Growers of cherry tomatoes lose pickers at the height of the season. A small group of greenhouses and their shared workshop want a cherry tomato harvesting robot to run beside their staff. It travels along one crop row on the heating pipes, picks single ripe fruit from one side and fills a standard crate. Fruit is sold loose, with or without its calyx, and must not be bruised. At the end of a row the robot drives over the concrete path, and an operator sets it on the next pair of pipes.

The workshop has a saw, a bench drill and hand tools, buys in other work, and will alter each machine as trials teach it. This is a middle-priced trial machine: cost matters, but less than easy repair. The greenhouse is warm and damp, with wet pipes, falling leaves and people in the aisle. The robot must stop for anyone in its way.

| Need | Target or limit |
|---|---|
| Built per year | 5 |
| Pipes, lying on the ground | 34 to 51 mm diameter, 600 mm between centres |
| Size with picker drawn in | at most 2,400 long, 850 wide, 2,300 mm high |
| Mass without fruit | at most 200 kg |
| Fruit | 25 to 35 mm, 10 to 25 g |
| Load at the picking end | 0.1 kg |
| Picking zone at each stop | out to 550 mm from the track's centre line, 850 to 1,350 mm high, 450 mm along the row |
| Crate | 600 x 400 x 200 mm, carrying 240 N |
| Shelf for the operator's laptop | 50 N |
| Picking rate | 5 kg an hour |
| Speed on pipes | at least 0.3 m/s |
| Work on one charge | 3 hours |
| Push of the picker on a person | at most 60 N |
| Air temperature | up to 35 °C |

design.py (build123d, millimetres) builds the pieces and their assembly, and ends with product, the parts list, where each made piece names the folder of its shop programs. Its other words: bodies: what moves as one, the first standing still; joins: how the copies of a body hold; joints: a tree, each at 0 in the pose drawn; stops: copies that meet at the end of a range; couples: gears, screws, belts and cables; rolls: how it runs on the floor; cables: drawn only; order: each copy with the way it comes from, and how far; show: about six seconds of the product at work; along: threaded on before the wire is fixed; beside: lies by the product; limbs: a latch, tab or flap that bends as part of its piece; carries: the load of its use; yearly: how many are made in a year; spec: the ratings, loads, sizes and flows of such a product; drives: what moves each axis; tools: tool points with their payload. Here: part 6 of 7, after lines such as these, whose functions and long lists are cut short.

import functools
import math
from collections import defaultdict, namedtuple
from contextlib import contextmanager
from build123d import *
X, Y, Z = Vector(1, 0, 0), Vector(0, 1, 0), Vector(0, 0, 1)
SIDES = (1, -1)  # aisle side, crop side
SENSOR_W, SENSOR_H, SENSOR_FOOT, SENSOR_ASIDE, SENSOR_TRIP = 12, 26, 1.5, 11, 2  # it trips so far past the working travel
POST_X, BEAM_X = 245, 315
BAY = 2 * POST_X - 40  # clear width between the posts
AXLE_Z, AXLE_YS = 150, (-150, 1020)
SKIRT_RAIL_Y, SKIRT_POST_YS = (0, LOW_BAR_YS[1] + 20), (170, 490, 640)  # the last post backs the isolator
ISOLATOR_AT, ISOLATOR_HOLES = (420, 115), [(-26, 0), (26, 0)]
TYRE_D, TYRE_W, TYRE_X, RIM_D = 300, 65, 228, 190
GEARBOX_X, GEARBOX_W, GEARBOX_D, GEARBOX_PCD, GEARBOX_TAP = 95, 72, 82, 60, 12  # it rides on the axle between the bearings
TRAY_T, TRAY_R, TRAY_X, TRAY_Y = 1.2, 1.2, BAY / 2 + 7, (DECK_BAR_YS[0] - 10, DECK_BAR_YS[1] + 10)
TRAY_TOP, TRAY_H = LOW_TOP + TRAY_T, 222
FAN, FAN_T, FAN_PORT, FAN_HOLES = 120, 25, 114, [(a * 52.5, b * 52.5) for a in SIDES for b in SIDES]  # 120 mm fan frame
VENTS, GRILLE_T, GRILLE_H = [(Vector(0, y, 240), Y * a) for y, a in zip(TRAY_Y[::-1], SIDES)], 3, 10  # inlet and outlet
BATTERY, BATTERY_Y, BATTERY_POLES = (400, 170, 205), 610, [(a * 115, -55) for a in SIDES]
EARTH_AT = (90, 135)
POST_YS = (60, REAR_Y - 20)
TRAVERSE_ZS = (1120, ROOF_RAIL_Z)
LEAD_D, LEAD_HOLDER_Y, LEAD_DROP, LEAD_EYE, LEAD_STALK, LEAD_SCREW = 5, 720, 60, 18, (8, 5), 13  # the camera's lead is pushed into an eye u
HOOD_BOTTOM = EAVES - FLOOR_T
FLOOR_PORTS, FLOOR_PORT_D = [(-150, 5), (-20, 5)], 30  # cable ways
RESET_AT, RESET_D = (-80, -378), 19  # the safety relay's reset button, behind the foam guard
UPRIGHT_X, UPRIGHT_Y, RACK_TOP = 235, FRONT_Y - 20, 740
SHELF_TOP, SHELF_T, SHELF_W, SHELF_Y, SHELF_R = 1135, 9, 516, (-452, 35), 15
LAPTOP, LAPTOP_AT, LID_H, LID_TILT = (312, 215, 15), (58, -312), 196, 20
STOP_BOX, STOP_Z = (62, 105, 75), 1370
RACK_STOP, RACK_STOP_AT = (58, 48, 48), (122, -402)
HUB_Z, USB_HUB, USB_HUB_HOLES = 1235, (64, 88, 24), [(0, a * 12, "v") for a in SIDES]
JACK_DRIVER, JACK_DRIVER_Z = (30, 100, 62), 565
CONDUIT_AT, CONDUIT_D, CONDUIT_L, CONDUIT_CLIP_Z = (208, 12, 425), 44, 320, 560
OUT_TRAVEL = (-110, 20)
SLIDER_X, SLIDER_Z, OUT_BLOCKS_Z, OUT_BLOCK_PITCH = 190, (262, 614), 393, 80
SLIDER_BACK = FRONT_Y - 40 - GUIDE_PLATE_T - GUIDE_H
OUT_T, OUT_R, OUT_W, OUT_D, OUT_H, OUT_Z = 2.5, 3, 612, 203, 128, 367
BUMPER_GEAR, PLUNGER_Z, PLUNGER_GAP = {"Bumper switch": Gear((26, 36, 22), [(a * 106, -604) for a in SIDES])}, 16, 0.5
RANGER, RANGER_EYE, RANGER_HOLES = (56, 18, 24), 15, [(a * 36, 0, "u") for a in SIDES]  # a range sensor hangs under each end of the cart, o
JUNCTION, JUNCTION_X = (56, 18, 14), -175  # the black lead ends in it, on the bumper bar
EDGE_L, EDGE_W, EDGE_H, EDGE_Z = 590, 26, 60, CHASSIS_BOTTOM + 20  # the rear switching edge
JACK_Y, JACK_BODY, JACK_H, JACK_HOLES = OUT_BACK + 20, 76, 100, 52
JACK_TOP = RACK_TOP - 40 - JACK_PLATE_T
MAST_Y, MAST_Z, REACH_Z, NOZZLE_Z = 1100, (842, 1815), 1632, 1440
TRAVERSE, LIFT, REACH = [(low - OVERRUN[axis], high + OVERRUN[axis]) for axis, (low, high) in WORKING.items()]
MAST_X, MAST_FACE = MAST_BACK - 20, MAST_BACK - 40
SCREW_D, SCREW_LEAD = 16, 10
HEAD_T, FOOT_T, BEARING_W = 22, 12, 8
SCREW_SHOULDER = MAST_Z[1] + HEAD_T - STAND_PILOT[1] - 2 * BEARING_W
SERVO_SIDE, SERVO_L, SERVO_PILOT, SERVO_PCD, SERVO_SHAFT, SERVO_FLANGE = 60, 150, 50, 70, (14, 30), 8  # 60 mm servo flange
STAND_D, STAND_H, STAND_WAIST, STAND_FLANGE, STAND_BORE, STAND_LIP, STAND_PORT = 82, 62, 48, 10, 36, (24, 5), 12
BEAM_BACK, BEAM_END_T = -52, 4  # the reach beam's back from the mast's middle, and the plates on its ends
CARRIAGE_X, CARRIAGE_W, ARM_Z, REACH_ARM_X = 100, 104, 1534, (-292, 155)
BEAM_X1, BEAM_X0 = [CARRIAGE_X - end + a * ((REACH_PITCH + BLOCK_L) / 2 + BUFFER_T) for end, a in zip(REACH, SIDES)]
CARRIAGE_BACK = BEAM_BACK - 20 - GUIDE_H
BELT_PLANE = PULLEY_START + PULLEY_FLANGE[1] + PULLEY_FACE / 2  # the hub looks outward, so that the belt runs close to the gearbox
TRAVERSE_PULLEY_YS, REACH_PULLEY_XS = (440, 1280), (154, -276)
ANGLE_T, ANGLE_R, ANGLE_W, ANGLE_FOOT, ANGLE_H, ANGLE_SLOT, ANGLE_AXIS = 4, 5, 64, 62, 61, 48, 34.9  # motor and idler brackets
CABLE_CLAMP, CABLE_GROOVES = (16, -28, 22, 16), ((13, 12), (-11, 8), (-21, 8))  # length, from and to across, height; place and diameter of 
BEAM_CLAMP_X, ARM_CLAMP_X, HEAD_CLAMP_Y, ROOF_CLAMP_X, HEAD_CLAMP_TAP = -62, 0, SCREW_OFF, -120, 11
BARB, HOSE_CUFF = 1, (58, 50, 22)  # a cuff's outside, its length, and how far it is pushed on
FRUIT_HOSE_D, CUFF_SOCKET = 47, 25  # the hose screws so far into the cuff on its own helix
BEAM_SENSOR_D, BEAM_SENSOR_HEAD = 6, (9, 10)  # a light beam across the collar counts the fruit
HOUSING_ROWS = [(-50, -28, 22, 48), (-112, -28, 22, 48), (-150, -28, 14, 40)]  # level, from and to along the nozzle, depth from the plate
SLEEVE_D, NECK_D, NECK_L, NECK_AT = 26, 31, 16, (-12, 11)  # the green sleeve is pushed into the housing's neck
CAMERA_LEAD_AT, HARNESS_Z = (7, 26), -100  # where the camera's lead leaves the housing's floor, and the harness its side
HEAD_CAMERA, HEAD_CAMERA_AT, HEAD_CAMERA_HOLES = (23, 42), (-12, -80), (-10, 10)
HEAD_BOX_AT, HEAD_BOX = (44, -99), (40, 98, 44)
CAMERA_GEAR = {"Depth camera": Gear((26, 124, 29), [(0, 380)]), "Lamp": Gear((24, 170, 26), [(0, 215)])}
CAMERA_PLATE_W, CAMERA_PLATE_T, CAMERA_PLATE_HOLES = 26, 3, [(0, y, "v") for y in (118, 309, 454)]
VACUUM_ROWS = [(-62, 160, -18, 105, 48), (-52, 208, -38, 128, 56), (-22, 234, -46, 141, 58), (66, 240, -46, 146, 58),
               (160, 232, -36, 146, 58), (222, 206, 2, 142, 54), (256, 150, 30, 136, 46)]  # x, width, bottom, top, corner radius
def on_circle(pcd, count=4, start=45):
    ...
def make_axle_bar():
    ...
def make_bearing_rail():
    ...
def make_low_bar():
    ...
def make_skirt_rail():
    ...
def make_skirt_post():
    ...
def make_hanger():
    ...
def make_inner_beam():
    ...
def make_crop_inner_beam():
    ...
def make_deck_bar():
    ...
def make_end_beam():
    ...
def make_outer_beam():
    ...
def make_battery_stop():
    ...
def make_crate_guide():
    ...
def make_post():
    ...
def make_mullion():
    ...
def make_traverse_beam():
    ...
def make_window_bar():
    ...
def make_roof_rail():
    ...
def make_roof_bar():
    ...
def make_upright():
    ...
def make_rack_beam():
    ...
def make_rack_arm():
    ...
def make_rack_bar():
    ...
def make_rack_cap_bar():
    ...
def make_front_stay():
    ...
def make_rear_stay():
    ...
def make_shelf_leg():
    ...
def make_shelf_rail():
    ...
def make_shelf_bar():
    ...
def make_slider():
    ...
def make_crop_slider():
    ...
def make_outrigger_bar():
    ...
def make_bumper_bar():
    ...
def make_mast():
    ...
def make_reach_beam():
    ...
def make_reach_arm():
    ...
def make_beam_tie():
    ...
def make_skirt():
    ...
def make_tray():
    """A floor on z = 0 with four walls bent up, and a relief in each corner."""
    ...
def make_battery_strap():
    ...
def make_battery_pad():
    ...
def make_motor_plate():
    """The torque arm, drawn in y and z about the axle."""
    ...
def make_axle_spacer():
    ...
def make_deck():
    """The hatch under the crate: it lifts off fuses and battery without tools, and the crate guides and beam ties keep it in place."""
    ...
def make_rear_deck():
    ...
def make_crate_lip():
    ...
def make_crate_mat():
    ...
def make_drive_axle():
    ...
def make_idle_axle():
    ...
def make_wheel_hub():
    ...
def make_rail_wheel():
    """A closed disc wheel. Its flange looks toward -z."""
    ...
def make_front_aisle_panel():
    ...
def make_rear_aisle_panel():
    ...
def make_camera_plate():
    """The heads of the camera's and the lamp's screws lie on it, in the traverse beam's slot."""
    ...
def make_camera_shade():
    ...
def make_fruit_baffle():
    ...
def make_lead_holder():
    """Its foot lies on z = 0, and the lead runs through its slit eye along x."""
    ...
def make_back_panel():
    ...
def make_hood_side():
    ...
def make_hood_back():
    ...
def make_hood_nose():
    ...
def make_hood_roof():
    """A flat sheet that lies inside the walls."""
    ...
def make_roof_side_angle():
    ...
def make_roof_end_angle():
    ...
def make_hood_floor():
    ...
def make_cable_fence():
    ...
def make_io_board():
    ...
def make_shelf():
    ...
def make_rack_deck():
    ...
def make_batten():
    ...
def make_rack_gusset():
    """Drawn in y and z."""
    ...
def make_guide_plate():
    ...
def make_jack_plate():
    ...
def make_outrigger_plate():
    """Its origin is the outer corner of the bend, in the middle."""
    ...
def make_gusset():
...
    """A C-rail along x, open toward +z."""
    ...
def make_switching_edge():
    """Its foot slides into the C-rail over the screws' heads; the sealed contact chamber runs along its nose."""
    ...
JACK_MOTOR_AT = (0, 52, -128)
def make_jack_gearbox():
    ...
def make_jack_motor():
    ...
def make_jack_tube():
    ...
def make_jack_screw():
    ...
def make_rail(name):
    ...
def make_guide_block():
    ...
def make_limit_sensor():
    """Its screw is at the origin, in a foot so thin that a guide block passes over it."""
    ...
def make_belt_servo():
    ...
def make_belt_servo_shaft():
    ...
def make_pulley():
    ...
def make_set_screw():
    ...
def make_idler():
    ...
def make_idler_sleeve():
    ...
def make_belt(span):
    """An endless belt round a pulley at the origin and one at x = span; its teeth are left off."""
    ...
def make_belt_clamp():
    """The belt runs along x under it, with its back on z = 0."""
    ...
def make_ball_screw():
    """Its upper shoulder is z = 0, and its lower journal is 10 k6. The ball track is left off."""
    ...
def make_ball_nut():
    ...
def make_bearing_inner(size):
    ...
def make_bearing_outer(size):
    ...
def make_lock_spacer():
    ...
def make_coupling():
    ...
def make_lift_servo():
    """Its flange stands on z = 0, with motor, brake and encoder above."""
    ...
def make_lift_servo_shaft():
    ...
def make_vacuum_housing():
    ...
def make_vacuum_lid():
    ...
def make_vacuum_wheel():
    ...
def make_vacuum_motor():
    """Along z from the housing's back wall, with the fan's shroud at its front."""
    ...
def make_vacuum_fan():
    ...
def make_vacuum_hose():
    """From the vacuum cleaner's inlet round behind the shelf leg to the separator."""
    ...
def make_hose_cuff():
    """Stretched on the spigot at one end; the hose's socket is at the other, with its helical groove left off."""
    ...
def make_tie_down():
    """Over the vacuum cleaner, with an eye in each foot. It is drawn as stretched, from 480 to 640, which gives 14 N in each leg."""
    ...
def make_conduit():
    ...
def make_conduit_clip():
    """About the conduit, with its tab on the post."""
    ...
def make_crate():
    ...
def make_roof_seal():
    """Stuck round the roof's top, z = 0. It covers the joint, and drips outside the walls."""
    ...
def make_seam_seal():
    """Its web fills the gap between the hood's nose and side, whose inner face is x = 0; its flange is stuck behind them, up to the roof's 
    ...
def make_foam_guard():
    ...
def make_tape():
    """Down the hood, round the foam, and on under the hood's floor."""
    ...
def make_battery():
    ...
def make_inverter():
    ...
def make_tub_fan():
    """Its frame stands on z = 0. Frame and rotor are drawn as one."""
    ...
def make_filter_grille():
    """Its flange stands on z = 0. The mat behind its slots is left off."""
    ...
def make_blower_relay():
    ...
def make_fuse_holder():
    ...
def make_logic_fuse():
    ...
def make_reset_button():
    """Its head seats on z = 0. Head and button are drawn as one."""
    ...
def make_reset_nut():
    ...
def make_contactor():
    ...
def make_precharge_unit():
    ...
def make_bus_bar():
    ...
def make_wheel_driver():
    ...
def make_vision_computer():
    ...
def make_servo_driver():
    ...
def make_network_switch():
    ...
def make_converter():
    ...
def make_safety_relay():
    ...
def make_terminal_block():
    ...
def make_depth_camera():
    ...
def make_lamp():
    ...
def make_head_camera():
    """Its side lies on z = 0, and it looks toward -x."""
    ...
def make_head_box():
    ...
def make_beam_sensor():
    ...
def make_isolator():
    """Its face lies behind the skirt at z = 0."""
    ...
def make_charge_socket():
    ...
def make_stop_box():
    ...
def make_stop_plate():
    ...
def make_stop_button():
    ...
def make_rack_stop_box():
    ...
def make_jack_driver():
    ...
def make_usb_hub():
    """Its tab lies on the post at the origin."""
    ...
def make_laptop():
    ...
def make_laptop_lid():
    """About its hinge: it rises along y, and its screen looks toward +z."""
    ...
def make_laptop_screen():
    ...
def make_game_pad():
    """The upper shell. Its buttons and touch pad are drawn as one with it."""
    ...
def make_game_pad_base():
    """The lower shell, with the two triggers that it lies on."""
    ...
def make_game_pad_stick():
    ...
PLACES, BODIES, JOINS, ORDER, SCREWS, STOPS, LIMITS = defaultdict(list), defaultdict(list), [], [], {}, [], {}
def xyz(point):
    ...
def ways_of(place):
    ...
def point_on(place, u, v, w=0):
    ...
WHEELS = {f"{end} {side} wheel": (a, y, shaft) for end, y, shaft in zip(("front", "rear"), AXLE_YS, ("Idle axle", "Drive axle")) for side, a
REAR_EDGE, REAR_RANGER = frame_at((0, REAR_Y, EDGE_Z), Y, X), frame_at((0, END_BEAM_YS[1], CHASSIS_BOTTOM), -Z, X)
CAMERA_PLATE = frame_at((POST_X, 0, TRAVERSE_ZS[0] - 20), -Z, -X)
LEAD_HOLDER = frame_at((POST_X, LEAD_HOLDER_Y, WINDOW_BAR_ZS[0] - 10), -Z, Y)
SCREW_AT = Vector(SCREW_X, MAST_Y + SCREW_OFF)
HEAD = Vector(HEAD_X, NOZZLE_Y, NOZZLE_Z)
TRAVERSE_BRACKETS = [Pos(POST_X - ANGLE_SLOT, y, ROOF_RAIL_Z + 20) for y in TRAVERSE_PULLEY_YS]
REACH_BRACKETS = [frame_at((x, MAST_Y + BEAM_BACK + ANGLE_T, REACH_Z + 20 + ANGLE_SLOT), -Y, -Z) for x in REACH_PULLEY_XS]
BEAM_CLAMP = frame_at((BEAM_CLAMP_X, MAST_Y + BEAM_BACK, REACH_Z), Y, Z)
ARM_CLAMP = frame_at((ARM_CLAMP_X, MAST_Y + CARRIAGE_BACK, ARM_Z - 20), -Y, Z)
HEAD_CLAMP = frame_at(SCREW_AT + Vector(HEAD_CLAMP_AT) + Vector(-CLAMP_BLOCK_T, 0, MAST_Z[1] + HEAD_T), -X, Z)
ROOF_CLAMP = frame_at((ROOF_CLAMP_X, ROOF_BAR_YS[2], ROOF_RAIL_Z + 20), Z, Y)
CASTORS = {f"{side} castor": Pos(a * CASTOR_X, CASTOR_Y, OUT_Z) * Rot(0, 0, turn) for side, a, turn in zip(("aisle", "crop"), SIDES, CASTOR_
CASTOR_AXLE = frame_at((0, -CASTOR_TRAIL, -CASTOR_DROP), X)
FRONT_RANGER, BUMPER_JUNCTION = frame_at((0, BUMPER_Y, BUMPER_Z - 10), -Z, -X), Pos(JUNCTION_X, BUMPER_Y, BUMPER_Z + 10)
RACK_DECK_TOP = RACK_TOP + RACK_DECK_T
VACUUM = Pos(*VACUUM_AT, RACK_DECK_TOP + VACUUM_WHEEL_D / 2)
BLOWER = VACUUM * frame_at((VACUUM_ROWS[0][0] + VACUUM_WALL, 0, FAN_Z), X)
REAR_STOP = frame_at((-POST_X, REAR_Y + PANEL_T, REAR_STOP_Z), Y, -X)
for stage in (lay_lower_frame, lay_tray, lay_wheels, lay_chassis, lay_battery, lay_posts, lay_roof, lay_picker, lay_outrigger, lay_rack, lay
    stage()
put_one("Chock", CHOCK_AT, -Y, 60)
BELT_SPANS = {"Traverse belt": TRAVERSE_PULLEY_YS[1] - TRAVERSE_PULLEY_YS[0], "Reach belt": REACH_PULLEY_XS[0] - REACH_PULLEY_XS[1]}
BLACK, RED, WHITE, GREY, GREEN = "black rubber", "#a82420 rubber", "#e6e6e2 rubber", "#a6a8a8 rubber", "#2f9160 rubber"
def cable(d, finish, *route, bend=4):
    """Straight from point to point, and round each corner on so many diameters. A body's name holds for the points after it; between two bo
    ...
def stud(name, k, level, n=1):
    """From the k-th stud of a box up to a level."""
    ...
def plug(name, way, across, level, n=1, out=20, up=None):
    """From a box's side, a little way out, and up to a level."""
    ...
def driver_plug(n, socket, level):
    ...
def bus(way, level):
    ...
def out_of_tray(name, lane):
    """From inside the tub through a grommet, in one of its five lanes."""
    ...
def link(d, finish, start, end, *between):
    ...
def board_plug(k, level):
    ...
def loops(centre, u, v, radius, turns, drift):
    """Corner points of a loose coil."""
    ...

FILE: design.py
def wire_tray():
    plus, minus = [Vector(u, BATTERY_Y + v, TRAY_TOP + BATTERY[2] + 8) for u, v in BATTERY_POLES]

    def to_skirt(side, lane):
        """On to the front of the isolator or of the charging socket."""
        inside, outside = out_of_tray(side + " side", lane)
        x = math.copysign(BEAM_X - 34 + 7 * lane, outside.X)
        return [inside, Vector(x, outside.Y, outside.Z), Vector(x, SKIRT_POST_YS[0] - 44 + ISOLATOR_AT[0], outside.Z)][::-1]

    link(8, RED, [plus, plus + Z * 32], stud("Fuse holder", 1, plus.Z + 32))
    link(8, RED, stud("Fuse holder", 2, 243), to_skirt("aisle", 0))
    link(8, RED, stud("Contactor", 2, 230), to_skirt("aisle", 2)[:2], (175, 400, 230), (175, 496, 230))
    link(8, RED, stud("Contactor", 1, 225), stud("Contactor", 1, 225, 2))
    link(8, RED, stud("Contactor", 2, 240, 2), bus("feed", 240))
    for k in (1, 2):
        link(4, RED, stud("Contactor", k, 203, 2), stud("Precharge unit", k, 203))
    link(3, BLACK, plug("Precharge unit", -Y, -10, 150, out=14), plug("Inverter", X, -45, 150, out=15))
    link(3, BLACK, plug("Precharge unit", Y, 0, 160, out=14), plug("Contactor", Y, -12, 160, 2, out=14))
    link(8, BLACK, [minus, minus + Z * 32], bus("minus", minus.Z + 32))
    link(4, RED, stud("Logic fuse", 2, 238), to_skirt("aisle", 1)[:2], (125, 493, 238))
    link(4, RED, stud("Logic fuse", 1, 215), bus("logic", 215))
    fan = VENTS[0][0] + Vector(-FAN / 2, -TRAY_T - FAN_T / 2, 25)
    link(3, BLACK, bus("logic", fan.Z), [fan, fan - X * 40], (-216, 440, fan.Z), (-216, fan.Y, fan.Z))
    link(6, BLACK, bus("charger minus", 243), to_skirt("crop", 0), (-185, 455, 243))
    link(6, RED, stud("Fuse holder", 2, 200), to_skirt("crop", 2), (100, 504, 200))
    link(4, "#7a9a28 rubber", plug("Inverter", X, 50, 155, out=20), [(*EARTH_AT, TRAY_TOP + 8), (*EARTH_AT, 155)])
    link(7, BLACK, bus("wheels", 190), plug("Wheel driver", -X, 0, 190, out=26))
    link(7, BLACK, bus("inverter", 200), plug("Inverter", Y, -85, 200, out=30))
    link(5, WHITE, plug("Inverter", X, -17, 185, out=40), stud("Blower relay", 2, 185))
    for side, a in zip(("aisle", "crop"), SIDES):
        motor, (inside, outside) = Vector(a * GEARBOX_X, AXLE_YS[1] + 110, AXLE_Z + 90), out_of_tray(side + " rear", 0)
        link(7, BLACK, plug("Wheel driver", Y, a * 30, 180, out=36), [motor, motor + Z * 50], (a * 215, 496, 180), (a * 215, 690, inside.Z), inside + Y * 10, outside, (a * GEARBOX_X, 900, 290))
    heel, slant = VACUUM.position + Vector(VACUUM_ROWS[0][0], 20, 5), Vector(0.8, 0.6)
    cable(7, WHITE, *stud("Blower relay", 1, 257), *out_of_tray("aisle front", 0), (140, 10, 400), (170, -60, 396), *loops((238, -130, 394), -Y, X, 56, 2.5, Z * 11), (262, -60, 440), (262, -120, 470),
          *loops((252, -150, 528), slant, Z, 42, 1.5, Vector(-7, 9)), (150, -150, 480), (-222, -150, 600), (-222, -190, 740), heel + Vector(-36, 15, 0), heel, bend=7)
    driver = Vector(20 - UPRIGHT_X + JACK_DRIVER[2], UPRIGHT_Y, JACK_DRIVER_Z)
    motor = Vector(100, JACK_Y + JACK_MOTOR_AT[1] + 34, JACK_TOP + JACK_MOTOR_AT[2])
    link(6, BLACK, bus("jack", 230), [driver - Z * 30, driver + Vector(40, 0, -30)], *out_of_tray("crop front", 3), (-113, 0, 450))
    link(4, GREY, plug("Wheel driver", -Y, 30, 252, out=14), [driver - Z * 10, driver + Vector(50, 0, -10)], *out_of_tray("crop front", 4), (-103, 0, 460))  # CAN
    link(6, BLACK, [driver + Z * 30, driver + Vector(60, 0, 30)], [motor, motor + Y * 45])


def up_aisle_post(lane, start, level):
    """Up the aisle post's inner face, seven to a layer, and through the notch of the hood's floor."""
    layer, k = divmod(lane, 7)
    x, y, top = BAY / 2 - 5 - 7 * layer, POST_YS[0] - 16 + 5 * k, (190 + 5 * k, 20 - 7 * layer)
    return [(x, y, start), (x, y, 1650), (*top, 1720), (*top, level)]


def through_conduit(lane, level):
    """The first four lanes lie round the conduit's wall, and a further one in its middle."""
    x, y = on_circle(18 * (lane < 4), start=0)[lane % 4]
    x, y = CONDUIT_AT[0] + x, CONDUIT_AT[1] + y
    return [(x, y, CONDUIT_AT[2] - 45), (x, y, CONDUIT_AT[2] + CONDUIT_L + 25), *up_aisle_post(lane, 840, level)]

def wire_posts():
    (x1, y1), (x2, y2) = FLOOR_PORTS
    for lane, (d, finish, way, terminal, (u, v)) in enumerate(((7, RED, "servos", 1, (-4, -5)), (7, BLACK, "minus", 2, (5, -4)), (4, RED, "logic", 9, (7, 5)))):
        y, level = POST_YS[0] - 10 + 10 * lane, 1900 + 8 * lane
        link(d, finish, bus(way, 270 + 10 * lane), stud("Terminal block", terminal, level), *out_of_tray("crop front", lane), (-215, y, 320),
             (-215, y, 1640), (x1 + u, y1 + v, 1720), (x1 + u, y1 + v, level))
    link(4, BLACK, *[plug("Contactor", -Y, 12, 165, n, out=14) for n in (1, 2)])
    link(5, BLACK, plug("Contactor", -Y, -8, 252, out=20), plug("Safety relay", -Y, -12, 1920), *out_of_tray("aisle front", 4), *through_conduit(0, 1920))
    link(4, BLACK, plug("Blower relay", -Y, 0, 230), board_plug(1, 1930), *out_of_tray("aisle front", 3), *through_conduit(1, 1930))
    link(4, BLACK, plug("Wheel driver", X, 0, 244), plug("Vision computer", Y, 80, 1940, out=45), *out_of_tray("aisle front", 2), *through_conduit(2, 1940))
    link(5, GREY, plug("Wheel driver", X, 22, 236), plug("Safety relay", X, 0, 2000), *out_of_tray("aisle front", 1), *through_conduit(7, 2000))
    junction, sensor, level = point_on(BUMPER_JUNCTION, 0, JUNCTION[1] / 2, JUNCTION[2] / 2), point_on(FRONT_RANGER, 0, RANGER[1] / 2, RANGER[2] / 2), OUT_Z + OUT_T + 5
    (_, depth, _), places = BUMPER_GEAR["Bumper switch"]
    aisle, crop = [Vector(x, y + depth / 2, level) for x, y in places]
    link(4, BLACK, ["outrigger", aisle, aisle + Y * 45], [crop + X * 5, crop + Vector(5, 45)])
    link(4, BLACK, ["outrigger", crop - X * 5, crop + Vector(-5, 20)], [junction + X * 14, junction + Vector(14, 60)])
    link(4, BLACK, ["outrigger", sensor, sensor + Y * 24, (-30, sensor.Y + 24, junction.Z)], [junction + X * 23, junction + Vector(23, 24)])
    cable(7, BLACK, "outrigger", junction + X * 5, junction + Vector(5, 75), (-125, -535, level + 4), (-70, -520, level), (0, -515, level), (56, -490, 439), (78, -445, 505), (70, -385, 505),
          "frame", (60, -215, 500), (70, -150, 440), (150, -20, 330), (208, 3, 335), *through_conduit(3, 1950)[1:], *plug("Safety relay", -Y, 0, 1950, out=30)[::-1], bend=8)
    edge, sensor, box = point_on(REAR_EDGE, -EDGE_L / 2, 0, EDGE_H - 8), point_on(REAR_RANGER, 0, RANGER[1] / 2, RANGER[2] / 2), point_on(REAR_STOP, -20, -STOP_BOX[1] / 2, 25)
    starts = ([edge, edge - X * 20, edge + Vector(-20, -20, 90)], [sensor, sensor - Y * 25, (-120, 1276, 280), (-320, 1300, 280), (-320, 1345, 280), (-320, 1345, 400)], [box, (box.X, box.Y, 470)])
    for lane, start in enumerate(starts):  # under the back panel, and up the rear crop post
        x, z = -219 + 7 * lane, 410 + 8 * lane
        link(5, BLACK, start, plug("Safety relay", Y, 12 * lane - 12, 1850, out=35), (-165, 1356, z), (-165, 1280, z), (x, 1280, z + 50), (x, 1280, 1850), (x, 400, 1850))
    box = Vector(RACK_STOP_AT[0] + RACK_STOP[0] / 2, RACK_STOP_AT[1], RACK_DECK_TOP + 35)
    cable(6, GREY, box, box + X * 30, (219, -330, 860), (223, -285, 935), (205, -240, 1040), (205, 20, 1040), *up_aisle_post(4, 1075, 1960), *plug("Safety relay", -Y, 12, 1960, out=30)[::-1], bend=12)
    box = Vector(-POST_X + 20, 10, STOP_Z + STOP_BOX[1] / 2)
    link(5, BLACK, [box, box + Z * 220], plug("Safety relay", X, 20, 1910), (x1 - 2, y1 + 7, 1715), (x1 - 2, y1 + 7, 1910))
    hub = Vector(POST_X - 16 - USB_HUB[0] / 2, POST_YS[0] - 20 - USB_HUB[2] / 2, HUB_Z)
    top, bottom = hub + Z * USB_HUB[1] / 2, hub - Z * USB_HUB[1] / 2
    cable(6, BLACK, top, top + Z * 330, (158, 0, 1705), (90, -45, 1752), (22, -60, 1755), (x2 - 25, -30, 1715), (x2, y2, 1720), (x2, y2, 1900), *plug("Vision computer", Y, 95, 1900, out=60)[::-1], bend=20)
    link(3, RED, [top + X * 20, top + Vector(20, 0, 640)], plug("Converter", -Y, -25, top.Z + 640, out=35))
    laptop = Vector(LAPTOP_AT[0] + LAPTOP[0] / 2, LAPTOP_AT[1] + 70, SHELF_TOP + 8)
    cable(4, BLACK, laptop, laptop + X * 32, *loops((200, -110, SHELF_TOP + 6), X, Y, 52, 1.5, Z * 14), (205, -20, 1155), (221, 8, 1300), (221, 8, 1945),
          *plug("Network switch", Y, 36, 1945, out=45)[::-1], bend=12)
    camera, lamp = [point_on(CAMERA_PLATE, 0, gear.places[0][1] + a * gear.size[1] / 2, CAMERA_PLATE_T + gear.size[2] / 2) for gear, a in zip(CAMERA_GEAR.values(), SIDES)]
    eye, inside = point_on(LEAD_HOLDER, 0, 0, LEAD_DROP), BAY / 2 - 5
    cable(LEAD_D, BLACK, camera, camera + Y * 22, (inside, camera.Y + 22, 1020), (inside, 490, eye.Z), (inside, 580, eye.Z), eye - Y * 60, eye, eye + Y * 70,
          (280, 850, 780), (280, 620, 570), (280, 400, 425), (280, 170, 455), (280, 20, 540), (278, -50, 800), (275, -85, 1110), (262, -50, 1175), bottom + Vector(20, 0, -45), bottom + X * 20, bend=40)
    link(4, BLACK, [lamp, (lamp.X, 90, lamp.Z), (BAY / 2 - 9, 90, lamp.Z)], board_plug(2, 1970), *up_aisle_post(5, 1130, 1970))
    ends = [point_on(place, 0, SENSOR_ASIDE + SENSOR_W / 2, 8) for place in LIMITS["traverse"]]
    link(3, BLACK, *[[end, end - Z * 13] for end in ends])
    end, slot = ends[0] + Vector(0, -SENSOR_W / 2, 6), (BAY / 2 + 6, TRAVERSE_ZS[0])  # it lies in the beam's slot, out of the camera's sight
    link(3, BLACK, [end, end - Y * 14, (end.X, end.Y - 30, slot[1])], driver_plug(1, "limits", 1980),
         (slot[0], end.Y - 55, slot[1]), (slot[0], 115, slot[1]), (end.X, 90, slot[1]), *up_aisle_post(6, 1150, 1980))


def servo_socket(n):
    return point_on(PLACES["Belt servo"][n], 28, 0, -118)


def wire_hood():
    for n in (1, 2, 3):
        link(5, RED, stud("Terminal block", 2 + n, 1890), driver_plug(n, "supply", 1890))
        link(4, GREY, driver_plug(n, "network", 1905 + 6 * n), plug("Network switch", Y, 18 * n - 36, 1905 + 6 * n, out=45))
    for n in (1, 2):
        link(4, RED, stud("Terminal block", 5 + n, 1850), plug("Converter", -Y, -10, 1850, n, out=35))
    link(4, RED, stud("Terminal block", 8, 1875), plug("Safety relay", X, -20, 1875))
    link(4, BLACK, plug("Converter", -Y, 15, 1865, 2, out=35), plug("Vision computer", Y, 62, 1865, out=45))
    link(4, BLACK, plug("Converter", -Y, 25, 1840, out=35), board_plug(0, 1840))
    link(3, BLACK, plug("Converter", -Y, 10, 1830, out=35), plug("Network switch", Y, 46, 1830, out=30))
    link(4, GREY, plug("Network switch", Y, -36, 1870, out=45), plug("Vision computer", Y, -10, 1870, out=45))
    link(4, GREY, plug("Safety relay", X, 40, 1858), plug("Vision computer", Y, -30, 1858, out=45))
    link(4, GREY, board_plug(4, 1880), plug("Vision computer", Y, 15, 1880, out=45))
    link(3, BLACK, [(*RESET_AT, HOOD_BOTTOM + 30), (*RESET_AT, 1925)], plug("Safety relay", X, -40, 1925))
    motor = servo_socket(0)
    link(7, BLACK, driver_plug(1, "motor", 1935), [motor, Vector(motor.X, motor.Y, 1935)])


def clamped(clamp, groove, *along):
    """Points on the cable in that groove of a clamp."""
    across, d = CABLE_GROOVES[groove]
    return [point_on(clamp, u, across, d / 2) for u in along]


def over_roof(groove, level):
    """From the slack loop in the hood, through the clamp on the roof bar, and up to a level."""
    far, near = clamped(ROOF_CLAMP, groove, 480, -50)
    return ["frame", far + Z * 20, far - Y * 200, near, Vector(near.X, near.Y, level)]


SLEEVE_MOUTH = Vector(ARM_CLAMP_X - 70, MAST_Y + CARRIAGE_BACK - SLEEVE_D / 2 - 1, ARM_Z + 26)  # where the head's cable enters its green sleeve


def wire_picker():
    socket = SCREW_AT + Vector(-SERVO_SIDE / 2 - 10, 0, MAST_Z[1] + HEAD_T + STAND_H + 95)
    cable(8, BLACK, "traverse", socket, socket - X * 50, *over_roof(2, 1990), *driver_plug(2, "motor", 1990)[::-1], bend=3.5)
    motor, fork, over = servo_socket(1), Vector(clamped(ROOF_CLAMP, 0, 0)[0].X, 200, 1950), REACH_Z + 79
    tie = Vector(REACH_PULLEY_XS[0] + 18, motor.Y - 40, over)  # the head's cable is tied to the reach servo, and hangs from there in a loop before the arm
    for groove, start, level, end in (
            (1, ["lift", motor, motor - X * 58, (motor.X - 58, motor.Y, over), (motor.X - 75, MAST_Y - 20, over)], 1965, driver_plug(3, "motor", 1965)[::-1]),
            (0, ["reach", SLEEVE_MOUTH, *clamped(ARM_CLAMP, 0, SLEEVE_MOUTH.Z - ARM_CLAMP.position.Z, -30), (ARM_CLAMP_X, tie.Y + 12, ARM_Z - 110), "lift", tie - Z * 290, tie, tie - X * 120], fork.Z, [fork])):
        rise = clamped(HEAD_CLAMP, groove, -575, 75 - 12 * groove)
        cable(CABLE_GROOVES[groove][1], BLACK, *start, *clamped(BEAM_CLAMP, groove, over - REACH_Z, -60), "traverse", *rise, rise[1] - X * 80, *over_roof(groove, level), *end, bend=3.5)
    link(5, BLACK, [fork, fork - Y * 30], plug("Vision computer", Y, 40, fork.Z, out=45))
    link(3, BLACK, [fork, fork + Vector(20, -20)], board_plug(3, fork.Z))
    ends = [point_on(place, 0, SENSOR_ASIDE - SENSOR_W / 2, 8) for place in LIMITS["lift"]]
    link(2.5, BLACK, ["traverse", ends[0], ends[0] - Y * 14], [ends[1], ends[1] - Y * 14])
    link(2.5, BLACK, ["traverse", ends[1] - X * 5, ends[1] + Vector(-5, -14)], [socket - Z * 15, socket + Vector(-14, 0, -15)], (137, MAST_Y - 29, 1780), (110, MAST_Y - 29, 1805), (105, MAST_Y - 29, 1860))
    ends = [point_on(place, 0, SENSOR_ASIDE + SENSOR_W / 2, 8) for place in LIMITS["reach"]]
    link(2.5, BLACK, ["lift", ends[0], ends[0] - Z * 12], [ends[1], ends[1] - Z * 12])
    link(2.5, BLACK, ["lift", ends[0] + X * 3, ends[0] + Vector(3, 0, -12)], [motor + Vector(0, -6, -14), motor + Vector(-14, -6, -14)],
         (BEAM_X1 - 4, ends[0].Y, ends[0].Z - 12), (BEAM_X1 - 4, tie.Y, ends[0].Z - 12), (BEAM_X1 - 4, tie.Y, over + 12), (motor.X - 14, tie.Y, over + 12))


def wire_head():
    # The green sleeve rides with the head. It is the slack that lets the head be taken off the arm, and it hangs beside the crate when the lift is down
    neck, leg = HEAD + Vector(*NECK_AT, HOUSING_ROWS[-1][0]), HEAD + Vector(-38, -115)
    cable(SLEEVE_D, GREEN, "reach", SLEEVE_MOUTH, HEAD + Vector(46, -56, 112), HEAD + Vector(-10, -90, 62), leg - Z * 40, leg + Vector(6, 0, -245), neck - Z * 95, neck, bend=10)
    box, (w, tall, _) = HEAD + Vector(HEAD_BOX_AT[0], NECK_AT[1], HEAD_BOX_AT[1]), HEAD_BOX
    foot, crown, side = box - Z * tall / 2, box + Z * (tall / 2 - 4), Vector(box.X - w / 2, box.Y, HEAD.Z + HARNESS_Z)
    cable(8, BLACK, "reach", neck, neck + Z * 20, side - X * 16, side)
    camera, port = HEAD + Vector(HEAD_CAMERA_AT[0] + HEAD_CAMERA[0] / 2, CAMERA_LEAD_AT[1], HEAD_CAMERA_AT[1]), HEAD + Vector(*CAMERA_LEAD_AT)
    link(4, WHITE, ["reach", camera, (port.X, port.Y, camera.Z), (port.X, port.Y, foot.Z - 28)], [foot, foot - Z * 28])
    for place, a in zip(BEAM_SENSORS, SIDES):
        sensor, socket = HEAD + point_on(place, 0, 0, BEAM_SENSOR_HEAD[1]), crown + X * (a * 9 + 5)
        level = socket.Z + 14
        link(2.5, BLACK, ["reach", sensor, sensor + Y * (a * 7), (sensor.X + 20, sensor.Y, level), (socket.X + 4, sensor.Y, level)], [socket, (socket.X, socket.Y, level)])
    # The fruit hose is stretched to between 0.27 and 1.1 m wherever the head stands, so that it never sags. Between its cuffs it is drawn as a line
    outlet, inlet = [[point_on(cuff, 0, 0, HOSE_CUFF[1] - depth) for depth in (CUFF_SOCKET, 0)] for cuff in PLACES["Hose cuff"]]
    cable(FRUIT_HOSE_D, "clear", "reach", *outlet, "frame", *inlet[::-1])


for harness in (wire_tray, wire_posts, wire_hood, wire_picker, wire_head):
    harness()


def copies(name, piece):
    return [place * piece for place in PLACES[name]]


def hinge(name, on, at, axis):
    return {"name": name, "type": "hinge", "on": on, "moves": name, "at": xyz(at), "axis": xyz(axis)}


def slide(name, on, at, axis, travel):
    return {"name": name, "type": "slide", "on": on, "moves": name, "at": xyz(at), "axis": xyz(axis), "range": list(travel)}


JOINTS = [hinge(body, "frame", (a * TYRE_X, y, AXLE_Z), X) for body, (a, y, _) in WHEELS.items()]
JOINTS += [
    slide("outrigger", "frame", (0, SLIDER_BACK, OUT_BLOCKS_Z), Z, OUT_TRAVEL),
    slide("traverse", "frame", (BAY / 2, MAST_Y, sum(TRAVERSE_ZS) / 2), Y, TRAVERSE),
    slide("lift", "traverse", (MAST_FACE, MAST_Y + 20, REACH_Z), Z, LIFT),
    slide("reach", "lift", (CARRIAGE_X, MAST_Y + BEAM_BACK - 20, REACH_Z), -X, REACH),
    hinge("lift screw", "traverse", SCREW_AT + Z * SCREW_SHOULDER, Z),
    hinge("blower", "frame", point_on(BLOWER, 0, 0, 50), X),
]
for body, swivel in CASTORS.items():
    JOINTS += [hinge(body, "outrigger", point_on(swivel, 0, 0, -18), Z), hinge(body + " wheel", body, (swivel * CASTOR_AXLE).position, ways_of(swivel)[0])]
COUPLES = [{"follows": "lift screw", "drive": "lift", "ratio": -360 / SCREW_LEAD, "between": ["Ball screw-1", "Ball nut-1"], "unit": True}]
for n, (axis, on, brackets) in enumerate((("traverse", "frame", TRAVERSE_BRACKETS), ("reach", "lift", REACH_BRACKETS)), 1):
    JOINTS += [hinge(f"{axis} {wheel}", on, point_on(place, BELT_PLANE, 0, ANGLE_AXIS), ways_of(place)[0]) for wheel, place in zip(("pulley", "idler"), brackets)]
    belt = axis.capitalize() + " belt-1"
    COUPLES += [{"follows": axis + " pulley", "drive": axis, "between": [f"Pulley-{n}", f"Belt clamp-{n}"], "belt": belt},
                {"follows": axis + " idler", "drive": axis + " pulley", "between": [f"Idler-{n}", f"Pulley-{n}"], "belt": belt}]

if __name__ == "__main__":
    assembly = Compound(children=[
        *copies("Bearing rail", make_bearing_rail()),  # Bearing rail
        *copies("Skirt rail", make_skirt_rail()),  # Skirt rail
        *copies("Low bar", make_low_bar()),  # Low bar
        *copies("Tray", make_tray()),  # Tray
        *copies("Battery stop", make_battery_stop()),  # Battery stop
        *copies("Battery strap", make_battery_strap()),  # Battery strap
        *copies("Battery pad", make_battery_pad()),  # Battery pad
        *copies("Idle axle", make_idle_axle()),  # Idle axle
        *copies("Wheel hub", make_wheel_hub()),  # Wheel hub
        *copies("Rail wheel", make_rail_wheel()),  # Rail wheel
        *copies("Drive axle", make_drive_axle()),  # Drive axle
        *copies("Motor plate", make_motor_plate()),  # Motor plate
        *copies("Deck bar", make_deck_bar()),  # Deck bar
        *copies("Inner beam", make_inner_beam()),  # Inner beam
        *copies("Mullion", make_mullion()),  # Mullion
        *copies("End beam", make_end_beam()),  # End beam
        *copies("Outer beam", make_outer_beam()),  # Outer beam
        *copies("Beam tie", make_beam_tie()),  # Beam tie
        *copies("Hanger", make_hanger()),  # Hanger
        *copies("Skirt post", make_skirt_post()),  # Skirt post
        *copies("Skirt", make_skirt()),  # Skirt
        *copies("Deck", make_deck()),  # Deck
        *copies("Crate guide", make_crate_guide()),  # Crate guide
        *copies("Post", make_post()),  # Post
        *copies("Window bar", make_window_bar()),  # Window bar
        *copies("Traverse beam", make_traverse_beam()),  # Traverse beam
        *copies("Roof bar", make_roof_bar()),  # Roof bar
        *copies("Roof rail", make_roof_rail()),  # Roof rail
        *copies("Hood floor", make_hood_floor()),  # Hood floor
        *copies("IO board", make_io_board()),  # IO board
        *copies("Lower traverse plate", make_lower_traverse_plate()),  # Lower traverse plate
        *copies("Upper traverse plate", make_upper_traverse_plate()),  # Upper traverse plate
        *copies("Belt block", make_belt_block()),  # Belt block
        *copies("Motor bracket", make_motor_bracket()),  # Motor bracket
        *copies("Nip guard", make_nip_guard()),  # Nip guard
        *copies("Idler bracket", make_idler_bracket()),  # Idler bracket
        *copies("Mast", make_mast()),  # Mast
        *copies("Screw foot", make_screw_foot()),  # Screw foot
        *copies("Nut block", make_nut_block()),  # Nut block
        *copies("Screw head", make_screw_head()),  # Screw head
        *copies("Motor stand", make_motor_stand()),  # Motor stand
        *copies("Lift plate", make_lift_plate()),  # Lift plate
        *copies("Reach beam", make_reach_beam()),  # Reach beam
        *copies("Reach carriage", make_reach_carriage()),  # Reach carriage
        *copies("Reach arm", make_reach_arm()),  # Reach arm
        *copies("Cable clamp", make_cable_clamp()),  # Cable clamp
        *copies("Head block", make_head_block()),  # Head block
        *copies("Nozzle", make_nozzle()),  # Nozzle
        *copies("Camera housing", make_camera_housing()),  # Camera housing
        *copies("Lip", make_lip()),  # Lip
        *copies("Head plate", make_head_plate()),  # Head plate
        *copies("Upright", make_upright()),  # Upright
        *copies("Outrigger bar", make_outrigger_bar()),  # Outrigger bar
        *copies("Slider", make_slider()),  # Slider
        *copies("Guide plate", make_guide_plate()),  # Guide plate
        *copies("Outrigger plate", make_outrigger_plate()),  # Outrigger plate
        *copies("Gusset", make_gusset()),  # Gusset
        *copies("Bumper link", make_bumper_link()),  # Bumper link
        *copies("Bumper bar", make_bumper_bar()),  # Bumper bar
        *copies("Rack bar", make_rack_bar()),  # Rack bar
        *copies("Rack arm", make_rack_arm()),  # Rack arm
        *copies("Rack beam", make_rack_beam()),  # Rack beam
        *copies("Jack plate", make_jack_plate()),  # Jack plate
        *copies("Rack gusset", make_rack_gusset()),  # Rack gusset
        *copies("Rack deck", make_rack_deck()),  # Rack deck
        *copies("Rack cap bar", make_rack_cap_bar()),  # Rack cap bar
        *copies("Shelf leg", make_shelf_leg()),  # Shelf leg
        *copies("Front stay", make_front_stay()),  # Front stay
        *copies("Rear stay", make_rear_stay()),  # Rear stay
        *copies("Bulkhead", make_bulkhead()),  # Bulkhead
        *copies("Separator front", make_separator_front()),  # Separator front
        *copies("Spigot", make_spigot()),  # Spigot
        *copies("Screen", make_screen()),  # Screen
        *copies("Impact pad", make_impact_pad()),  # Impact pad
        *copies("Separator floor", make_separator_floor()),  # Separator floor
        *copies("Separator side", make_separator_side()),  # Separator side
        *copies("Lid lug", make_lid_lug()),  # Lid lug
        *copies("Separator back", make_separator_back()),  # Separator back
        *copies("Flap", make_flap()),  # Flap
        *copies("Flap plate", make_flap_plate()),  # Flap plate
        *copies("Flap strip", make_flap_strip()),  # Flap strip
        *copies("Separator lid", make_separator_lid()),  # Separator lid
        *copies("Lid seal", make_lid_seal()),  # Lid seal
        *copies("Shelf bar", make_shelf_bar()),  # Shelf bar
        *copies("Shelf rail", make_shelf_rail()),  # Shelf rail
        *copies("Shelf", make_shelf()),  # Shelf
        *copies("Front aisle panel", make_front_aisle_panel()),  # Front aisle panel
        *copies("Rear aisle panel", make_rear_aisle_panel()),  # Rear aisle panel
        *copies("Back panel", make_back_panel()),  # Back panel
        *copies("Hood side", make_hood_side()),  # Hood side
        *copies("Hood back", make_hood_back()),  # Hood back
        *copies("Hood nose", make_hood_nose()),  # Hood nose
        *copies("Hood roof", make_hood_roof()),  # Hood roof
        *copies("Roof side angle", make_roof_side_angle()),  # Roof side angle
        *copies("Roof end angle", make_roof_end_angle()),  # Roof end angle
        *copies("Axle bar", make_axle_bar()),  # Axle bar
        *copies("Crop inner beam", make_crop_inner_beam()),  # Crop inner beam
        *copies("Crop slider", make_crop_slider()),  # Crop slider
        *copies("Axle spacer", make_axle_spacer()),  # Axle spacer
        *copies("Rear deck", make_rear_deck()),  # Rear deck
        *copies("Crate lip", make_crate_lip()),  # Crate lip
        *copies("Crate mat", make_crate_mat()),  # Crate mat
        *copies("Cable fence", make_cable_fence()),  # Cable fence
        *copies("Camera shade", make_camera_shade()),  # Camera shade
        *copies("Batten", make_batten()),  # Batten
        *copies("Stop block", make_stop_block()),  # Stop block
        *copies("Beam end", make_beam_end()),  # Beam end
        *copies("Fruit baffle", make_fruit_baffle()),  # Fruit baffle
        *copies("Lead holder", make_lead_holder()),  # Lead holder
        *copies("Camera plate", make_camera_plate()),  # Camera plate
        *copies("Lift rib", make_lift_rib()),  # Lift rib
        *copies("Inlet spigot", make_inlet_spigot()),  # Inlet spigot
        *copies("Hose guide", make_hose_guide()),  # Hose guide
        *copies("Clamp block", make_clamp_block()),  # Clamp block
        *copies("Separator inlet side", make_separator_inlet_side()),  # Separator inlet side
        *copies("Chute", make_chute()),  # Chute
        *copies("Slot washer M6", make_washer("Slot washer M6")),  # Slot washer M6
        *copies("Inverter", make_inverter()),  # Inverter
        *copies("Blower relay", make_blower_relay()),  # Blower relay
        *copies("Fuse holder", make_fuse_holder()),  # Fuse holder
        *copies("Logic fuse", make_logic_fuse()),  # Logic fuse
        *copies("Contactor", make_contactor()),  # Contactor
        *copies("Bus bar", make_bus_bar()),  # Bus bar
        *copies("Wheel driver", make_wheel_driver()),  # Wheel driver
        *copies("Battery", make_battery()),  # Battery
        *copies("Slide nut", make_slide_nut("Slide nut")),  # Slide nut
        *copies("Large washer M8", make_washer("Large washer M8")),  # Large washer M8
        *copies("Pillow block", make_pillow_block()),  # Pillow block
        *copies("Pillow ring", make_pillow_ring()),  # Pillow ring
        *copies("Key", make_key()),  # Key
        *copies("Tyre rim", make_tyre_rim()),  # Tyre rim
        *copies("Tyre", make_tyre()),  # Tyre
        *copies("Large washer M5", make_washer("Large washer M5")),  # Large washer M5
        *copies("Large washer M6", make_washer("Large washer M6")),  # Large washer M6
        *copies("Flange bolt", make_flange_bolt()),  # Flange bolt
        *copies("Wheel gearmotor", make_wheel_gearmotor()),  # Wheel gearmotor
        *copies("Gearmotor sleeve", make_gearmotor_sleeve()),  # Gearmotor sleeve
        *copies("Long slide nut", make_slide_nut("Long slide nut")),  # Long slide nut
        *copies("Corner bracket 40", make_corner_bracket(40)),  # Corner bracket 40
        *copies("Corner bracket 20", make_corner_bracket(20)),  # Corner bracket 20
        *copies("Isolator", make_isolator()),  # Isolator
        *copies("Charge socket", make_charge_socket()),  # Charge socket
        *copies("Depth camera", make_depth_camera()),  # Depth camera
        *copies("Lamp", make_lamp()),  # Lamp
        *copies("Grommet", make_grommet()),  # Grommet
        *copies("Reset button", make_reset_button()),  # Reset button
        *copies("Reset nut", make_reset_nut()),  # Reset nut
        *copies("Vision computer", make_vision_computer()),  # Vision computer
        *copies("Servo driver", make_servo_driver()),  # Servo driver
        *copies("Network switch", make_network_switch()),  # Network switch
        *copies("Converter", make_converter()),  # Converter
        *copies("Safety relay", make_safety_relay()),  # Safety relay
        *copies("Terminal block", make_terminal_block()),  # Terminal block
        *copies("Standoff", make_standoff()),  # Standoff
        *copies("Traverse rail", make_rail("Traverse rail")),  # Traverse rail
        *copies("Guide block", make_guide_block()),  # Guide block
        *copies("Buffer", make_buffer()),  # Buffer
        *copies("Limit sensor", make_limit_sensor()),  # Limit sensor
        *copies("Insert", make_insert()),  # Insert
        *copies("Belt servo", make_belt_servo()),  # Belt servo
        *copies("Belt servo shaft", make_belt_servo_shaft()),  # Belt servo shaft
        *copies("Pulley", make_pulley()),  # Pulley
        *copies("Set screw", make_set_screw()),  # Set screw
        *copies("Idler sleeve", make_idler_sleeve()),  # Idler sleeve
        *copies("Idler", make_idler()),  # Idler
        *copies("Traverse belt", make_belt(BELT_SPANS["Traverse belt"])),  # Traverse belt
        *copies("Belt clamp", make_belt_clamp()),  # Belt clamp
        *copies("Lift rail", make_rail("Lift rail")),  # Lift rail
        *copies("Ball screw", make_ball_screw()),  # Ball screw
        *copies("Ball nut", make_ball_nut()),  # Ball nut
        *copies("Bearing 6000 outer", make_bearing_outer(6000)),  # Bearing 6000 outer
        *copies("Bearing 6000 inner", make_bearing_inner(6000)),  # Bearing 6000 inner
        *copies("Bearing 6001 outer", make_bearing_outer(6001)),  # Bearing 6001 outer
        *copies("Bearing 6001 inner", make_bearing_inner(6001)),  # Bearing 6001 inner
        *copies("Lock spacer", make_lock_spacer()),  # Lock spacer
        *copies("Lock nut", make_lock_nut()),  # Lock nut
        *copies("Coupling", make_coupling()),  # Coupling
        *copies("Lift servo", make_lift_servo()),  # Lift servo
        *copies("Lift servo shaft", make_lift_servo_shaft()),  # Lift servo shaft
        *copies("Washer M4", make_washer("Washer M4")),  # Washer M4
        *copies("Reach rail", make_rail("Reach rail")),  # Reach rail
        *copies("Reach belt", make_belt(BELT_SPANS["Reach belt"])),  # Reach belt
        *copies("Beam sensor", make_beam_sensor()),  # Beam sensor
        *copies("Hose cuff", make_hose_cuff()),  # Hose cuff
        *copies("Head camera", make_head_camera()),  # Head camera
        *copies("Head box", make_head_box()),  # Head box
        *copies("Slot washer M8", make_washer("Slot washer M8")),  # Slot washer M8
        *copies("Outrigger rail", make_rail("Outrigger rail")),  # Outrigger rail
        *copies("Castor plate", make_castor_plate()),  # Castor plate
        *copies("Castor fork", make_castor_fork()),  # Castor fork
        *copies("Castor rim", make_castor_rim()),  # Castor rim
        *copies("Castor tyre", make_castor_tyre()),  # Castor tyre
        *copies("Bumper", make_bumper()),  # Bumper
        *copies("Jack screw", make_jack_screw()),  # Jack screw
        *copies("Jack gearbox", make_jack_gearbox()),  # Jack gearbox
        *copies("Jack motor", make_jack_motor()),  # Jack motor
        *copies("Jack tube", make_jack_tube()),  # Jack tube
        *copies("Jack driver", make_jack_driver()),  # Jack driver
        *copies("Rack stop box", make_rack_stop_box()),  # Rack stop box
        *copies("Stop plate", make_stop_plate()),  # Stop plate
        *copies("Stop button", make_stop_button()),  # Stop button
        *copies("Thumb screw", make_thumb_screw()),  # Thumb screw
        *copies("Conduit", make_conduit()),  # Conduit
        *copies("Conduit clip", make_conduit_clip()),  # Conduit clip
        *copies("Vacuum hose", make_vacuum_hose()),  # Vacuum hose
        *copies("Vacuum wheel", make_vacuum_wheel()),  # Vacuum wheel

        *copies("Vacuum housing", make_vacuum_housing()),  # Vacuum housing
        *copies("Vacuum lid", make_vacuum_lid()),  # Vacuum lid
        *copies("Vacuum motor", make_vacuum_motor()),  # Vacuum motor
        *copies("Vacuum fan", make_vacuum_fan()),  # Vacuum fan
        *copies("Tie-down", make_tie_down()),  # Tie-down
        *copies("Crate", make_crate()),  # Crate
        *copies("Stop box", make_stop_box()),  # Stop box
        *copies("USB hub", make_usb_hub()),  # USB hub
        *copies("Laptop", make_laptop()),  # Laptop
        *copies("Laptop lid", make_laptop_lid()),  # Laptop lid
        *copies("Laptop screen", make_laptop_screen()),  # Laptop screen
        *copies("Game pad", make_game_pad()),  # Game pad
        *copies("Game pad base", make_game_pad_base()),  # Game pad base
        *copies("Game pad stick", make_game_pad_stick()),  # Game pad stick
        *copies("Hood spacer", make_hood_spacer()),  # Hood spacer
        *copies("Clinch nut", make_clinch_nut()),  # Clinch nut
        *copies("Foam guard", make_foam_guard()),  # Foam guard
        *copies("Tape", make_tape()),  # Tape
        *copies("Chock", make_chock()),  # Chock
        *copies("Dowel sleeve", make_dowel_sleeve()),  # Dowel sleeve
        *copies("Bush", make_bush()),  # Bush
        *copies("Bush sleeve", make_bush_sleeve()),  # Bush sleeve
        *copies("Bumper mount", make_bumper_mount()),  # Bumper mount
        *copies("Bumper switch", make_bumper_switch()),  # Bumper switch
        *copies("Switch plunger", make_switch_plunger()),  # Switch plunger
        *copies("Range sensor", make_range_sensor()),  # Range sensor
        *copies("Edge rail", make_edge_rail()),  # Edge rail
        *copies("Switching edge", make_switching_edge()),  # Switching edge
        *copies("Roof seal", make_roof_seal()),  # Roof seal
        *copies("Seam seal", make_seam_seal()),  # Seam seal
        *copies("Precharge unit", make_precharge_unit()),  # Precharge unit
        *copies("Tub fan", make_tub_fan()),  # Tub fan
        *copies("Filter grille", make_filter_grille()),  # Filter grille
        *copies("Bumper junction", make_bumper_junction()),  # Bumper junction
        *copies("Button screw M3x6", make_button_screw(3, 6)),  # Button screw M3x6
        *copies("Button screw M3x8", make_button_screw(3, 8)),  # Button screw M3x8
        *copies("Button screw M4x6", make_button_screw(4, 6)),  # Button screw M4x6
        *copies("Button screw M4x8", make_button_screw(4, 8)),  # Button screw M4x8
        *copies("Button screw M4x10", make_button_screw(4, 10)),  # Button screw M4x10
        *copies("Button screw M4x12", make_button_screw(4, 12)),  # Button screw M4x12
        *copies("Button screw M4x14", make_button_screw(4, 14)),  # Button screw M4x14
        *copies("Button screw M4x16", make_button_screw(4, 16)),  # Button screw M4x16
        *copies("Button screw M4x20", make_button_screw(4, 20)),  # Button screw M4x20
        *copies("Button screw M4x25", make_button_screw(4, 25)),  # Button screw M4x25
        *copies("Button screw M4x35", make_button_screw(4, 35)),  # Button screw M4x35
        *copies("Button screw M5x6", make_button_screw(5, 6)),  # Button screw M5x6
        *copies("Button screw M5x8", make_button_screw(5, 8)),  # Button screw M5x8
        *copies("Button screw M5x10", make_button_screw(5, 10)),  # Button screw M5x10
        *copies("Button screw M5x12", make_button_screw(5, 12)),  # Button screw M5x12
        *copies("Button screw M5x14", make_button_screw(5, 14)),  # Button screw M5x14
        *copies("Button screw M5x16", make_button_screw(5, 16)),  # Button screw M5x16
        *copies("Button screw M5x20", make_button_screw(5, 20)),  # Button screw M5x20
        *copies("Button screw M5x25", make_button_screw(5, 25)),  # Button screw M5x25
        *copies("Button screw M5x30", make_button_screw(5, 30)),  # Button screw M5x30
        *copies("Button screw M5x35", make_button_screw(5, 35)),  # Button screw M5x35
        *copies("Button screw M5x50", make_button_screw(5, 50)),  # Button screw M5x50
        *copies("Button screw M5x55", make_button_screw(5, 55)),  # Button screw M5x55
        *copies("Button screw M5x60", make_button_screw(5, 60)),  # Button screw M5x60
        *copies("Button screw M6x8", make_button_screw(6, 8)),  # Button screw M6x8
        *copies("Button screw M6x10", make_button_screw(6, 10)),  # Button screw M6x10
        *copies("Button screw M6x12", make_button_screw(6, 12)),  # Button screw M6x12
        *copies("Button screw M6x14", make_button_screw(6, 14)),  # Button screw M6x14
        *copies("Button screw M6x16", make_button_screw(6, 16)),  # Button screw M6x16
        *copies("Button screw M6x20", make_button_screw(6, 20)),  # Button screw M6x20
        *copies("Button screw M6x25", make_button_screw(6, 25)),  # Button screw M6x25
        *copies("Button screw M6x30", make_button_screw(6, 30)),  # Button screw M6x30
        *copies("Button screw M6x40", make_button_screw(6, 40)),  # Button screw M6x40
        *copies("Button screw M6x50", make_button_screw(6, 50)),  # Button screw M6x50
        *copies("Button screw M8x16", make_button_screw(8, 16)),  # Button screw M8x16
        *copies("Button screw M8x20", make_button_screw(8, 20)),  # Button screw M8x20
        *copies("Button screw M8x30", make_button_screw(8, 30)),  # Button screw M8x30
        *copies("Button screw M8x40", make_button_screw(8, 40)),  # Button screw M8x40
        *copies("Button screw M8x55", make_button_screw(8, 55)),  # Button screw M8x55
        *copies("Cap screw M4x14", make_cap_screw(4, 14)),  # Cap screw M4x14
        *copies("Cap screw M4x16", make_cap_screw(4, 16)),  # Cap screw M4x16
        *copies("Cap screw M5x16", make_cap_screw(5, 16)),  # Cap screw M5x16
        *copies("Cap screw M5x20", make_cap_screw(5, 20)),  # Cap screw M5x20
        *copies("Cap screw M5x30", make_cap_screw(5, 30)),  # Cap screw M5x30
        *copies("Cap screw M8x45", make_cap_screw(8, 45)),  # Cap screw M8x45
        *copies("End cap 20x20", make_end_cap(20, 1)),  # End cap 20x20
        *copies("End cap 20x40", make_end_cap(20, 2)),  # End cap 20x40
        *copies("End cap 20x60", make_end_cap(20, 3)),  # End cap 20x60
        *copies("End cap 40x40", make_end_cap(40, 1)),  # End cap 40x40
        *copies("End cap 40x80", make_end_cap(40, 2)),  # End cap 40x80
        *copies("Hammer nut 20 M4", make_hammer_nut(20, 4)),  # Hammer nut 20 M4
        *copies("Hammer nut 20 M5", make_hammer_nut(20, 5)),  # Hammer nut 20 M5
        *copies("Hammer nut 40 M4", make_hammer_nut(40, 4)),  # Hammer nut 40 M4
        *copies("Hammer nut 40 M5", make_hammer_nut(40, 5)),  # Hammer nut 40 M5
        *copies("Hammer nut 40 M6", make_hammer_nut(40, 6)),  # Hammer nut 40 M6
        *copies("Nut M4", make_nut(4)),  # Nut M4
        *copies("Nut M6", make_nut(6)),  # Nut M6
    ])

product = {
    "name": "Suction-type cherry tomato harvesting robot",
    "yearly": 5,
